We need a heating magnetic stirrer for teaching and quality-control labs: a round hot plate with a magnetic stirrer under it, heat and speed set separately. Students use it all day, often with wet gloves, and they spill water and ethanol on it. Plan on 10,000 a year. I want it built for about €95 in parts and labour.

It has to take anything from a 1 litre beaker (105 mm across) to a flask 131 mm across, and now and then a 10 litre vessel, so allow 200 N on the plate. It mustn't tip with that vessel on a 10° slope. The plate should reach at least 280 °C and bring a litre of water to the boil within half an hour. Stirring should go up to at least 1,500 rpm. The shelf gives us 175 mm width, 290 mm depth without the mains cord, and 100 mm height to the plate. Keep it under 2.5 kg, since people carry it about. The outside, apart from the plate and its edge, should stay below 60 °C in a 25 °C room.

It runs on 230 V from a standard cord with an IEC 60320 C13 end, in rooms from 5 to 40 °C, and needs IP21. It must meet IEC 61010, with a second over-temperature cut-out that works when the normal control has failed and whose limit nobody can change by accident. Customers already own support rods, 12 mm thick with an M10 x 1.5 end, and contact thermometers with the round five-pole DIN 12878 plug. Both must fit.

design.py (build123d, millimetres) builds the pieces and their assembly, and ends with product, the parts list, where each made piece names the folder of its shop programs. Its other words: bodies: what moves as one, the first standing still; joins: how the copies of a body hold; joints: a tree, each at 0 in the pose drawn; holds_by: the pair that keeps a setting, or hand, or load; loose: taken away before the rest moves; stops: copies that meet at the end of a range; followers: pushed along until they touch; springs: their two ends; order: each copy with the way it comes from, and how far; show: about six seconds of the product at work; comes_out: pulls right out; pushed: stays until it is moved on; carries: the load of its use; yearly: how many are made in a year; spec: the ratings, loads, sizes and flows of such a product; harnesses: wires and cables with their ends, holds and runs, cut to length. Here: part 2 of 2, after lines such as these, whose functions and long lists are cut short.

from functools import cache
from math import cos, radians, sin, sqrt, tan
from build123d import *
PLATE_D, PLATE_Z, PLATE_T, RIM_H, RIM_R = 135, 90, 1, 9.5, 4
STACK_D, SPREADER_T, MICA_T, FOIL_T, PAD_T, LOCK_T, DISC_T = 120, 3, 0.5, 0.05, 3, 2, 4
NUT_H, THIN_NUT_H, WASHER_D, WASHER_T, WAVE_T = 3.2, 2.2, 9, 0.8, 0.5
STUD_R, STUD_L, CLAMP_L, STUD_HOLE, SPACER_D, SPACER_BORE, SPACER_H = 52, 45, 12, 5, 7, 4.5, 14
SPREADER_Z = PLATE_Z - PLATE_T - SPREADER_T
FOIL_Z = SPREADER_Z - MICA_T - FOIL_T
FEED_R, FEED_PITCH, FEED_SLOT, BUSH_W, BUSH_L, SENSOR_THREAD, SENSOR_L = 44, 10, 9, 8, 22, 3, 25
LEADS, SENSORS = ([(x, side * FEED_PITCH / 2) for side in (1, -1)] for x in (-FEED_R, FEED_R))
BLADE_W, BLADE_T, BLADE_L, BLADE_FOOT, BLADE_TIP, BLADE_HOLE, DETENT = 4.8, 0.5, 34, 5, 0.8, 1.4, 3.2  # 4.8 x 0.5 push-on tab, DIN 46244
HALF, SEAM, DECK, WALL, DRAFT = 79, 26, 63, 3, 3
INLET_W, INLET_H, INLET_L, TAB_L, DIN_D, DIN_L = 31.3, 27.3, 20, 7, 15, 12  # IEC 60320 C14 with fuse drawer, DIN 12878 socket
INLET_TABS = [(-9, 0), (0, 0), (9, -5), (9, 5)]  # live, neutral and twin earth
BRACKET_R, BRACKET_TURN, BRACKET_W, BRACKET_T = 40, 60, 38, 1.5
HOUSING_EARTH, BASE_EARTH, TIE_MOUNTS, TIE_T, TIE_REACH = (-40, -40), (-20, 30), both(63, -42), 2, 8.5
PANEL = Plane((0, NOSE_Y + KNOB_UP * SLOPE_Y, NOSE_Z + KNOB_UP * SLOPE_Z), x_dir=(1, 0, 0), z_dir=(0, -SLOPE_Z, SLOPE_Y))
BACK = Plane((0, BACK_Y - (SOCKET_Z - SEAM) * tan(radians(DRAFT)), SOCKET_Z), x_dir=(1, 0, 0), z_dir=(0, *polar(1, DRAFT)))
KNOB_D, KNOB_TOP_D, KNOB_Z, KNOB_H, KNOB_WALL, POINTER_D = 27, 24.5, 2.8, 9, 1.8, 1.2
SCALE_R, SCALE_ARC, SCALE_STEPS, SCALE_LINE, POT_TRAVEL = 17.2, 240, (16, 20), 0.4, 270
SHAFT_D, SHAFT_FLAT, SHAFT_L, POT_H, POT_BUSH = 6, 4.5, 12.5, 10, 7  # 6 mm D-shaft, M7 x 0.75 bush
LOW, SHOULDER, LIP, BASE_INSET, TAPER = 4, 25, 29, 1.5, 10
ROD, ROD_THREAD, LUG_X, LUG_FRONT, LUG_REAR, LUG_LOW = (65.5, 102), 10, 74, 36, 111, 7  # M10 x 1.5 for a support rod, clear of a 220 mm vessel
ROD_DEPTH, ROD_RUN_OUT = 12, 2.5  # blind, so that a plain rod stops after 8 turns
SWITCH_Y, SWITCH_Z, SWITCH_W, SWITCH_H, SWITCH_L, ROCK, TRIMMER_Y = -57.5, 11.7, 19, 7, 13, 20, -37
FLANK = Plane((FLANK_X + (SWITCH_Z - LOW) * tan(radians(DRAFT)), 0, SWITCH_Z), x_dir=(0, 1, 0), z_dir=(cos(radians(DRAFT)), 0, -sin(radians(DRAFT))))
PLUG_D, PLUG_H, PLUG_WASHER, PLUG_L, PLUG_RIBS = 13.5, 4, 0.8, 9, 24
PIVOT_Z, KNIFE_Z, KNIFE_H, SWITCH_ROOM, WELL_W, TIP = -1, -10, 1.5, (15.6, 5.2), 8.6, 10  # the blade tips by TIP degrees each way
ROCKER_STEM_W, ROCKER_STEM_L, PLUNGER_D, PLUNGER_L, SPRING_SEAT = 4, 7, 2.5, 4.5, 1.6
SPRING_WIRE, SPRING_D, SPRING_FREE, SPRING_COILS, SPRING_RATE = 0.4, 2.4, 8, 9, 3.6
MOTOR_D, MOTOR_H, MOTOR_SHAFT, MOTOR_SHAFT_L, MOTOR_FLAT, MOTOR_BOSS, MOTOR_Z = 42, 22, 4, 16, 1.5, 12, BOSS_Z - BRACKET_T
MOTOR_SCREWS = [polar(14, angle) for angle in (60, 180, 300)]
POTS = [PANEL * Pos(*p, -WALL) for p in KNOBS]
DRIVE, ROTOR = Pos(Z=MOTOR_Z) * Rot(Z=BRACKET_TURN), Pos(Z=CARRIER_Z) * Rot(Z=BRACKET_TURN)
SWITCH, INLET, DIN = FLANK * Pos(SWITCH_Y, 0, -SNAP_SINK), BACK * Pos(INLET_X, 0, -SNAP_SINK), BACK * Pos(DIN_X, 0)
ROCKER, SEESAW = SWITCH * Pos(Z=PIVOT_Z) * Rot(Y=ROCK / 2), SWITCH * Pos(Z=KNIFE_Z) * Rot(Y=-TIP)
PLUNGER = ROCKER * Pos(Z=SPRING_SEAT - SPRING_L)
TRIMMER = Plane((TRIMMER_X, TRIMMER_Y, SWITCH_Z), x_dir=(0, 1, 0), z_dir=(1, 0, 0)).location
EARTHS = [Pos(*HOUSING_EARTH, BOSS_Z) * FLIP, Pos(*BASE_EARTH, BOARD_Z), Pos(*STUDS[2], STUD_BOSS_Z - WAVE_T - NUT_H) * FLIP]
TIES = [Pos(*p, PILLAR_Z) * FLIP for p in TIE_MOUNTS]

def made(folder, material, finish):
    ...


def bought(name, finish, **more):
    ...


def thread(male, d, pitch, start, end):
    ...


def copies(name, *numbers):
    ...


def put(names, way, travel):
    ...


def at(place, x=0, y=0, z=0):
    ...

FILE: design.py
ABOVE, BELOW, FRONT, REAR, SIDE = (0, 0, 1), (0, 0, -1), PANEL.z_dir, BACK.z_dir, FLANK.z_dir
STEEL = "stainless steel 304"
MOTOR = "brushless DC motor 12 V 4 W, 2000 rpm, with driver, PWM input and Hall speed output"  # 4 W in, 2 W at the shaft, in air of 85 C
POT = "potentiometer 9 mm 10k linear, 270 degrees, M7 bush, 6 mm D-shaft"
TRIMMER_UNIT = "trimmer potentiometer 1k, 270 degrees, side adjust, slotted spindle"
SWITCH_UNIT = ("slim rocker switch 250 V 6 A, snap-in 19 x 7, operating force 5 N, "
               f"with compression spring {SPRING_WIRE} x {SPRING_D}, free length {SPRING_FREE}, {SPRING_COILS} active coils, {SPRING_RATE} N/mm")
PLUG_TURN, ROD_TURN = 360 * PLUG_L / 1.5, 360 * ROD_DEPTH / 1.5
KNOB_RANGE = [(SCALE_ARC - POT_TRAVEL) // 2, (SCALE_ARC + POT_TRAVEL) // 2]
LIVE, NEUTRAL, EARTH, HOT = "0.75 mm2 brown", "0.75 mm2 blue", "0.75 mm2 green-yellow", "0.75 mm2 PTFE white"  # all PVC wire is rated 105 C


def plug(ref, **more):
    return {"board": "Power board-1", "ref": ref, **more}


def end(on, by, place, out, **more):
    return {"on": on, "by": by, "at": list(place), "out": list(out), **more}


def tab(n):
    return end("Mains inlet-1", "spade 4.8", at(INLET, *INLET_TABS[n], -INLET_L - TAB_L), -REAR)


def tie(n):
    return {"tie": f"Tie mount-{n}", "at": at(TIES[n - 1], 0, TIE_REACH, TIE_T + 6), "along": [0, -1, 0]}


HARNESSES = [
    {"name": "Mains", "after": "Mains inlet-1",
     "ends": {"l": tab(0), "n": tab(1), "supply": plug("J1", keyed="3-way housing"), "heater": plug("J3", keyed="5-way housing"),
              **{f"h{n}": end(f"Heater terminal-{n}", "spade 4.8", (*p, FOIL_Z - BLADE_L), BELOW) for n, p in enumerate(LEADS, 1)}},  # nickel-plated steel, in silicone sleeves
     "holds": {"pair": {"at": [-36, 22, 36], "along": [-1, -0.4, 0]}, "leads": {"at": [-55, -24, 36], "along": [-0.4, -1, 0.2]}, "tie": tie(2)},
     "runs": [["l", 30, "pair"], ["n", 37, "pair"], {"via": ["pair", 95, [-65, -5, 42], "tie"], "cover": "sleeve"},
              ["h1", 38, "leads"], ["h2", 28, "leads"], ["leads", 30, "tie"],
              ["tie", 130, [-55, -80, 48], [-25, -82, 51], [-2, -96, 50], "supply"], ["tie", 105, [-66, -95, 46], [-56, -118, 50], [-41, -110, 50], "heater"]],
     "wires": [["L", "l.1", "supply.1", LIVE, 2.7], ["N", "n.1", "supply.3", NEUTRAL, 2.7], ["HEATER", "h1.1", "heater.1", HOT, 2.6], ["N_SAFE", "h2.1", "heater.5", HOT, 2.6]]},
    {"name": "Top earth", "after": "Nut-4",
     "ends": {"inlet": tab(2), "housing": end("Earth screw-1", "ring M4", at(EARTHS[0], z=WASHER_T), (0.3, 1, 0), row=BELOW),
              "plate": end("Weld stud-3", "ring M4", at(EARTHS[2], z=WASHER_T), (-1, 0, 0), row=BELOW)},
     "runs": [["inlet", 90, [-10, 30, 48], [-30, 12, 49], "housing"], ["housing", 72, [-27, -20, 45], [-28, -48, 46], "plate"]],
     "wires": [["PE", "inlet.1", "housing.1", EARTH], ["PE", "housing.1", "plate.1", EARTH]]},
    {"name": "Base earth", "after": "Earth screw-2",
     "ends": {"inlet": tab(3), "base": end("Earth screw-2", "ring M4", at(EARTHS[1], z=WASHER_T), (1, 0, 0), row=ABOVE)},
     "runs": [["inlet", 150, [14, 28, 28], [44, 18, 22], [36, 0, 16], [14, 16, 16], "base"]],
     "wires": [["PE", "inlet.1", "base.1", EARTH]]},
    {"name": "Switch", "after": "Earth screw-2",
     "ends": {"switch": end("Mains switch-1", "spade 4.8", at(SWITCH, z=-SWITCH_L - TAB_L), -SIDE, row=[0, 1, 0], pitch=8), "board": plug("J2", keyed="4-way housing")},
     "runs": [["switch", 115, [29, -70, 22], [28, -100, 36], [8, -114, 42], [-15, -112, 47], "board"]],
     "wires": [["L", "switch.1", "board.4", LIVE, 2.7], ["L_SW", "switch.2", "board.1", LIVE, 2.7]]},
    {"name": "Sensors", "after": "Mains inlet-1",
     "ends": {"sensors": plug("J6", fitted_in_place=True), "loop": plug("J7"),
              "socket": end("Thermometer socket-1", "solder", at(DIN, z=-DIN_L), -REAR, row=[1, 0, 0], pitch=2.5),  # poles 1, 2, 3 and 5 in a row
              **{f"s{n}": end(f"Temperature sensor-{n}", "lead", (*p, SPREADER_Z - SENSOR_L), BELOW) for n, p in enumerate(SENSORS, 1)}},
     "holds": {"leads": {"at": [52, -20, 46], "along": [0.4, -1, -0.2]}, "tie": tie(1)},
     "runs": [["s1", 35, "leads"], ["s2", 27, "leads"], ["leads", 35, "tie"], ["socket", 145, [28, 35, 38], [62, 10, 40], "tie"],
              ["tie", 125, [52, -70, 48], [32, -58, 52], [31, -25, 46], "sensors"], ["tie", 110, [62, -82, 40], [42, -80, 42], [36, -48, 42], "loop"]],
     "wires": [["PLATE", "s1.1", "sensors.1", "AWG26 PTFE red"], ["GND", "s1.2", "sensors.2", "AWG26 PTFE white"],
               ["GUARD", "s2.1", "sensors.3", "AWG26 PTFE yellow"], ["GND", "s2.2", "sensors.4", "AWG26 PTFE white"],
               *[[net, f"socket.{n}", f"loop.{pole}", f"AWG26 {colour}", 0.02]
                 for n, (pole, net, colour) in enumerate([(1, "FEED", "red"), (2, "GND", "black"), (3, "FEED", "grey"), (5, "LOOP", "violet")], 1)]]},
    {"name": "Motor", "after": "Mains inlet-1",
     "ends": {"motor": end("Motor-1", "lead", (0, -MOTOR_D / 2, MOTOR_Z - MOTOR_H + 6), (0, -1, 0)), "board": plug("J5")},
     "runs": [{"via": ["motor", 140, [-12, -42, 40], [-16, -68, 44], [-36, -72, 42], [-42, -48, 42], "board"], "cover": "sleeve"}],
     "wires": [[net, f"motor.{n}", f"board.{n}", f"AWG26 {colour}", amps]
               for n, (net, colour, amps) in enumerate([("+12V", "red", 0.33), ("GND", "black", 0.33), ("PWM", "blue", 0), ("PULSE", "yellow", 0)], 1)]},
    {"name": "Panel", "after": "Mains inlet-1",
     "ends": {"panel": {"board": "Panel board-1", "ref": "J1"}, "board": plug("J4")},
     "runs": [{"via": ["panel", 150, [22, -110, 48], [36, -88, 52], [20, -62, 52], [14, -34, 46], "board"], "cover": "sleeve"}],
     "wires": [[net, f"panel.{n}", f"board.{n}", f"AWG26 {colour}", 0.02]
               for n, (net, colour) in enumerate([("+5V", "red"), ("SET_HEAT", "orange"), ("SET_SPEED", "green"), ("LAMP", "white"), ("GND", "black")], 1)]},
]


def act(name, grip_on, place, by, curve, source="estimated from usual values", **move):
    return {"act": name, "grip": grip_on, "at": list(place), "hold": "Base-1", "by": by, "curve": curve, "source": source, **move}


def dial(name, joint, n):
    low, high = KNOB_RANGE
    return act(name, f"Knob-{n}", at(POTS[n - 1], z=WALL + KNOB_Z + KNOB_H - 2), ["grease and wiper of the bought potentiometer"],
               [[high, 0], [high - 2, 22], [high - 6, 15], [low + 2, 15], [low, 30]], joint=joint, **{"from": high, "to": low})


ACTS = [
    {"act": "lift", "mate": "bench", "grip": "Housing-1", "at": [HALF - 1, -35, 45], "by": ["weight"], "curve": [[0, 0], [0.5, 19], [50, 19]], "source": "worked"},
    act("unscrew rod plug", "Rod plug-1", (*ROD, SHOULDER + PLUG_H - 1), [["Rod plug-1", "Base-1"]],
        [[0, 100], [15, 10], [PLUG_TURN, 5]], joint="unscrew", **{"from": 0, "to": PLUG_TURN}),
    act("screw in support rod", "Base-1", (*ROD, SHOULDER), ["thread friction, then the rod's shoulder or the end of the blind thread"],
        [[0, 20], [ROD_TURN - 30, 40], [ROD_TURN, 2500]], mate="rod 12"),
    act("pull bridging plug", "Bridging plug-1", at(DIN, 7, 0, 10), ["contact springs of the bought socket"], [[0, 0], [0.5, 18], [6, 12], [8.5, 0], [12, 0]],
        joint="unplug", **{"from": 0, "to": 12}),
    act("plug in mains cord", "Mains inlet-1", at(INLET, -5, 0, 3), ["contact springs of the cord's socket"], [[0, 0], [6, 5], [10, 35], [17, 30]], mate="C13 plug"),
    act("set safety limit", "Trimmer spindle-1", at(TRIMMER, 1.5, 0, 5), ["wiper of the bought trimmer, through a screwdriver"], [[0, 0], [2, 12], [6, 8], [120, 8]],
        joint="limit", **{"from": 0, "to": 120}),
    act("set vessel down", "Top plate-1", (0, 0, PLATE_Z), ["weight of a full 1 l beaker"], [[0, -13], [49, -13], [50, 0]], "worked", mate="beaker 1000 ml"),
    act("switch on", "Rocker-1", at(SWITCH, 6, 0, 1.5), ["Switch spring-1", ["Switch plunger-1", "Contact blade-1"]],
        [[-ROCK, 0], [-19.5, 5], [-12.4, 3.6], [-7.6, -0.8], [-0.5, -1.9], [0, 3]], "worked", joint="mains", **{"from": -ROCK, "to": 0}),
    dial("set speed", "speed", 2),
    dial("set heat", "heat", 1),
]

product = {
    "name": "Heating magnetic stirrer",
    "yearly": 10000,
    "pieces": {
        "Base": made("base", "aluminium A380", "#3a3c3e paint"),
        "Housing": made("housing", "aluminium A380", "#4670b8 paint"),
        "Foot": made("foot", "rubber NBR", "black rubber"),
        "Rod plug": {**made("rod_plug", "PP", "#c4c6ca plastic"), "threads": [thread(True, ROD_THREAD, 1.5, (0, 0, 0), (0, 0, -PLUG_L))]},
        "Top plate": made("top_plate", STEEL, "stainless steel"),
        "Heat spreader": made("heat_spreader", "aluminium 1050-H14", "aluminium"),
        "Upper mica": made("upper_mica", "mica sheet", "#b9ad94 plastic"),  # both discs are phlogopite, for 700 C
        "Heater foil": made("heater_foil", "kanthal FeCrAl", "steel"),
        "Heater terminal": made("heater_terminal", STEEL, "stainless steel"),
        "Lower mica": made("lower_mica", "mica sheet", "#b9ad94 plastic"),
        "Insulating pad": made("insulating_pad", "ceramic fibre board", "white felt"),  # microporous silica with fibres, 0.025 W/mK
        "Insulating disc": made("insulating_disc", "ceramic fibre board", "white felt"),  # the same grade
        "Lead bush": made("lead_bush", "ceramic steatite", "white ceramic"),
        "Locking plate": made("locking_plate", STEEL, "stainless steel"),
        "Collar": made("collar", STEEL, "#2a2c32 paint"),  # vitreous enamel, outside only
        "Seat ring": made("seat_ring", "silicone", "#38393b rubber"),
        "Motor bracket": made("motor_bracket", STEEL, "stainless steel"),
        "Magnet carrier": made("magnet_carrier", "aluminium 6061-T6", "aluminium"),
        "Overlay": made("overlay", "polyester film", "#4c6496 plastic"),
        "Knob": made("knob", "PC-ABS", "#404143 plastic"),
        "Panel board": made("panel_board", "FR4", "green plastic"),
        "Power board": made("power_board", "FR4", "green plastic"),
        "Case screw": {"bought": "ISO7045 M4x10"},
        "Bracket screw": {"bought": "ISO7045 M4x8 with locking patch"},
        "Tie screw": {"bought": "ISO7045 M4x8"},
        "Earth screw": {"bought": "ISO7045 M4x6"},
        "Board screw": {"bought": "ISO7045 M3x8"},
        "Motor screw": bought("ISO7045 M3x6 A2 with locking patch", "stainless steel", material=STEEL),
        "Set screw": {"bought": "ISO4026 M3x5 with locking patch"},
        "Nut": bought("ISO4032 M4", "stainless steel", material=STEEL),
        "Clamp nut": bought("ISO4035 M4", "stainless steel", material=STEEL),
        "Washer": bought("ISO7089 M4", "stainless steel", material=STEEL),
        "Wave washer": bought("DIN137 M4", "stainless steel", material="stainless spring steel 301"),  # follows as the pad settles and the studs grow
        "Spacer": bought("steatite spacer tube 7 x 4.5 x 14", "white ceramic", material="ceramic steatite"),
        "Toothed washer": bought("toothed lock washer DIN 6798 A 4.3", "stainless steel", material=STEEL),
        "Tie mount": bought("cable tie mount, screw-fixed, for M4", "white plastic", material="PA6"),
        **{name: bought(f"weld stud ISO 13918 PT M4x{length}", "stainless steel", material=STEEL, threads=[thread(True, 4, 0.7, (0, 0, -0.8), (0, 0, -length))])
           for name, length in (("Weld stud", STUD_L), ("Clamp stud", CLAMP_L))},
        "Temperature sensor": bought("Pt1000 screw-in temperature sensor 500 C, M3, with neck tube 3 x 25 and leads", "stainless steel", material=STEEL, grams=2,
                                     threads=[thread(True, SENSOR_THREAD, 0.5, (0, 0, 0), (0, 0, SPREADER_T - 0.5))]),
        "Motor": bought(MOTOR, "zinc steel", grams=110, threads=[thread(False, 3, 0.5, (*p, 0), (*p, -6)) for p in MOTOR_SCREWS]),
        "Motor shaft": bought(MOTOR, "steel", grams=4),
        "Drive magnet": bought("SmCo disc magnet 20 x 6, magnetised through its thickness", "nickel", material="magnet SmCo", grams=16),
        "Potentiometer": bought(POT, "green plastic", grams=5, threads=[thread(True, POT_BUSH, 0.75, (0, 0, 0), (0, 0, 5))]),
        "Potentiometer shaft": bought(POT, "aluminium", grams=1),
        "Panel nut": bought("panel nut M7 x 0.75", "zinc steel", material="mild steel S235", threads=[thread(False, POT_BUSH, 0.75, (0, 0, 0), (0, 0, 2))]),
        "Lamp": bought("LED red 3 mm on spacer, 2 V 10 mA", "#ff3020 plastic", grams=0.3),
        "Lens": bought("flush light pipe 3 mm, red", "clear red", material="PC"),
        "Heat sink": bought("surface-mount heat sink for TO-263, 26 x 13 x 10, 18 K/W", "tin", material="copper"),
        "Safety trimmer": bought(TRIMMER_UNIT, "blue plastic", grams=1),
        "Trimmer spindle": bought(TRIMMER_UNIT, "light grey plastic", grams=0.2),
        "Mains switch": bought(SWITCH_UNIT, "black plastic", grams=4),
        "Rocker": bought(SWITCH_UNIT, "black plastic", grams=0.5),
        "Switch plunger": bought(SWITCH_UNIT, "white plastic", material="PA6", grams=0.02),
        "Switch spring": bought(SWITCH_UNIT, "steel", material="spring steel", grams=0.07),
        "Contact blade": bought(SWITCH_UNIT, "silver", material="brass C260", grams=0.4),
        "Mains inlet": bought("mains inlet IEC 60320 C14 250 V 10 A, snap-in, with drawer and a fuse 5 x 20 T4A in each pole", "black plastic", grams=16),
        "Thermometer socket": bought("DIN 12878 socket, 5 poles, M15 x 1 with two flats", "nickel", grams=9, threads=[thread(True, DIN_D, 1, (0, 0, 0), (0, 0, -8))]),
        "Socket nut": bought("panel nut M15 x 1", "nickel", material="brass C360", threads=[thread(False, DIN_D, 1, (0, 0, 0), (0, 0, 2.5))]),
        "Bridging plug": bought("DIN 12878 bridging plug, poles 3 and 5 linked", "black plastic", grams=5),
    },
    "bodies": {
        "case": ["Base-1"],
        "rotor": ["Motor shaft-1", "Magnet carrier-1", "Set screw-1", *copies("Drive magnet", 1, 2)],
        "heat knob": ["Knob-1", "Potentiometer shaft-1"],
        "speed knob": ["Knob-2", "Potentiometer shaft-2"],
        "rocker": ["Rocker-1", "Switch spring-1"],
        "plunger": ["Switch plunger-1"],
        "blade": ["Contact blade-1"],
        "spindle": ["Trimmer spindle-1"],
        "rod plug": ["Rod plug-1"],
        "bridging plug": ["Bridging plug-1"],
    },
    "joins": [
        *[[stud, "Top plate-1", "weld"] for stud in copies("Weld stud", 1, 2, 3) + copies("Clamp stud", 1, 2, 3, 4, 5)],  # capacitor discharge
        *[[terminal, "Heater foil-1", "weld"] for terminal in copies("Heater terminal", 1, 2)],  # parallel-gap resistance welds
        *[[foot, "Base-1", "snap"] for foot in copies("Foot", 1, 2, 3, 4, 5, 6)],
        *[[magnet, "Magnet carrier-1", "glue"] for magnet in copies("Drive magnet", 1, 2)],  # one north up, one south up; heat-cured epoxy
        *[[f"Knob-{n}", f"Potentiometer shaft-{n}", "press"] for n in (1, 2)],
        *[[part, "Panel board-1", "solder"] for part in copies("Potentiometer", 1, 2) + copies("Lamp", 1, 2)],
        *[[part, "Power board-1", "solder"] for part in ("Safety trimmer-1", "Heat sink-1")],
        *[["Heater foil-1", mica, "glue"] for mica in ("Upper mica-1", "Lower mica-1")],  # laminated with a silicate binder
        *[[part, "Housing-1", "glue"] for part in ("Overlay-1", "Lens-1", "Lens-2")],
        ["Mains switch-1", "Base-1", "snap"],
        ["Mains inlet-1", "Housing-1", "snap"],
    ],
    "joints": [
        {"name": "stir", "type": "hinge", "on": "case", "moves": "rotor", "at": at(DRIVE), "axis": ABOVE},
        *[{"name": name, "type": "hinge", "on": "case", "moves": f"{name} knob", "at": at(place), "axis": FRONT, "range": KNOB_RANGE,
           "holds_by": [f"Potentiometer shaft-{n}", f"Potentiometer-{n}"]} for n, name, place in zip((1, 2), ("heat", "speed"), POTS)],
        {"name": "mains", "type": "hinge", "on": "case", "moves": "rocker", "at": at(ROCKER), "axis": FLANK.y_dir, "range": [-ROCK, 0], "holds_by": ["Switch plunger-1", "Contact blade-1"]},
        {"name": "contact", "type": "hinge", "on": "case", "moves": "blade", "at": at(SEESAW), "axis": FLANK.y_dir, "range": [0, 2 * TIP]},
        {"name": "plunge", "type": "slide", "on": "rocker", "moves": "plunger", "at": at(PLUNGER), "axis": Plane(ROCKER).z_dir, "range": [0, 0.5]},
        {"name": "limit", "type": "hinge", "on": "case", "moves": "spindle", "at": at(TRIMMER), "axis": [1, 0, 0], "range": [-POT_TRAVEL / 2, POT_TRAVEL / 2],
         "holds_by": ["Trimmer spindle-1", "Safety trimmer-1"]},
        {"name": "unscrew", "type": "screw", "on": "case", "moves": "rod plug", "at": [*ROD, SHOULDER], "axis": ABOVE, "pitch": 1.5, "range": [0, PLUG_TURN], "comes_out": True},
        {"name": "unplug", "type": "slide", "on": "case", "moves": "bridging plug", "at": at(DIN), "axis": REAR, "range": [0, 12], "loose": True},  # held by its contacts
    ],
    "stops": [{"joint": "unscrew", "at": 0, "between": ["Rod plug-1", "Base-1"]},
              *[{"joint": "contact", "at": angle, "between": ["Contact blade-1", "Mains switch-1"]} for angle in (0, 2 * TIP)]],
    "followers": [{"joint": "contact", "between": ["Contact blade-1", "Rocker-1"], "pushed": True},  # the plunger throws it over ahead of the stem
                  {"joint": "plunge", "between": ["Switch plunger-1", "Contact blade-1"], "toward": -1}],
    "springs": [{"copy": "Switch spring-1", "from": ["rocker", at(ROCKER, z=SPRING_SEAT)], "to": ["plunger", at(PLUNGER)]}],
    "order": [
        {"group": "heater", "steps": [
            {"put": ["Upper mica-1"]},
            *[put(names, BELOW, 45) for names in ("Heater foil-1", copies("Heater terminal", 1, 2), "Lower mica-1")]]},
        {"group": "hot plate", "steps": [
            {"put": ["Top plate-1"]},
            *[put(names, BELOW, 55) for names in (
                copies("Clamp stud", 1, 2, 3, 4, 5), copies("Weld stud", 1, 2, 3), "Heat spreader-1", copies("Temperature sensor", 1, 2),
                "@heater", "Insulating pad-1", "Lead bush-1", "Locking plate-1", copies("Wave washer", 1, 2, 3, 4, 5), copies("Clamp nut", 1, 2, 3, 4, 5),
                copies("Washer", 1, 2, 3), copies("Spacer", 1, 2, 3), "Insulating disc-1", "Collar-1")]]},
        {"group": "drive", "steps": [
            {"put": ["Motor-1", "Motor shaft-1"]},
            put("Motor bracket-1", ABOVE, 20),
            put(copies("Motor screw", 1, 2, 3), ABOVE, 20),
            put("Magnet carrier-1", ABOVE, 20),
            put("Set screw-1", at(Rot(Z=BRACKET_TURN), y=-1), 30),
            put(copies("Drive magnet", 1, 2), ABOVE, 10)]},
        {"group": "panel", "steps": [
            {"put": ["Panel board-1"]},
            *[put([f"Potentiometer-{n}", f"Potentiometer shaft-{n}"], FRONT, 10) for n in (1, 2)],
            put(copies("Lamp", 1, 2), FRONT, 10)]},
        {"group": "top", "steps": [
            {"put": ["Housing-1"]},
            put("Thermometer socket-1", REAR, 20),
            {"put": ["Socket nut-1"], "path": [list(REAR * -12), [0, 0, -40]]},
            put("Seat ring-1", ABOVE, 20),
            put("@hot plate", ABOVE, 40),
            *[put(names, BELOW, 50) for names in (
                copies("Wave washer", 6, 7, 8), copies("Nut", 1, 2, 3), "@drive", copies("Bracket screw", 1, 2), copies("Tie mount", 1, 2), copies("Tie screw", 1, 2))],
            {"put": ["@panel"], "path": [list(FRONT * -14), [0, 0, -45]]},
            put(copies("Panel nut", 1, 2) + copies("Lens", 1, 2), FRONT, 15),
            put("Overlay-1", FRONT, 15),
            put(copies("Knob", 1, 2), FRONT, 15),
            put("Mains inlet-1", REAR, 35),
            put(copies("Toothed washer", 1, 3), BELOW, 50),
            put(["Nut-4", "Earth screw-1"], BELOW, 50)]},
        {"group": "board", "steps": [{"put": ["Power board-1"]}, put("Heat sink-1", ABOVE, 20), put(["Safety trimmer-1", "Trimmer spindle-1"], BELOW, 10)]},
        {"put": ["Base-1"]},
        put(copies("Foot", 1, 2, 3, 4, 5, 6), BELOW, 12),
        put(["Mains switch-1", "Rocker-1", "Switch spring-1", "Switch plunger-1", "Contact blade-1"], SIDE, 40),
        put("@board", ABOVE, 50),
        put([*copies("Board screw", 1, 2, 3, 4), "Toothed washer-2"], ABOVE, 50),
        put("Earth screw-2", ABOVE, 50),
        put("@top", ABOVE, 45),
        put(copies("Case screw", 1, 2, 3, 4), BELOW, 60),
        put("Rod plug-1", ABOVE, 18),
        put("Bridging plug-1", REAR, 15),
    ],
    "harnesses": HARNESSES,
    "show": [
        {"move": {"heat": SCALE_ARC, "speed": SCALE_ARC, "mains": -ROCK}, "seconds": 1},
        {"move": {"mains": 0}, "light": True, "seconds": 0.5},
        {"move": {"heat": 60}, "seconds": 1},
        {"move": {"speed": 100, "stir": 720}, "seconds": 1.5},
        {"move": {"speed": 0, "stir": 3600}, "seconds": 2, "steady": True},  # 2000 rpm at this setting
    ],
    "carries": [{"on": ["Top plate-1"], "newtons": 200}],
    "spec": {
        "size": [158, 275, PLATE_Z], "grams": 2000,  # with the rod's lug; the nominal mass, 1920 g as made
        "volts": 230, "watts": 605, "ip": 21, "rpm": 2000, "hot": {"Heater foil-1": 500, "Top plate-1": 320},
        "wetted": ["Top plate-1"], "meets": ["water", "ethanol"], "range_c": [5, 320],  # only spills and cleaning wet the plate
        "mates": [["Base-1", "M10"]], "acts": ACTS},
}
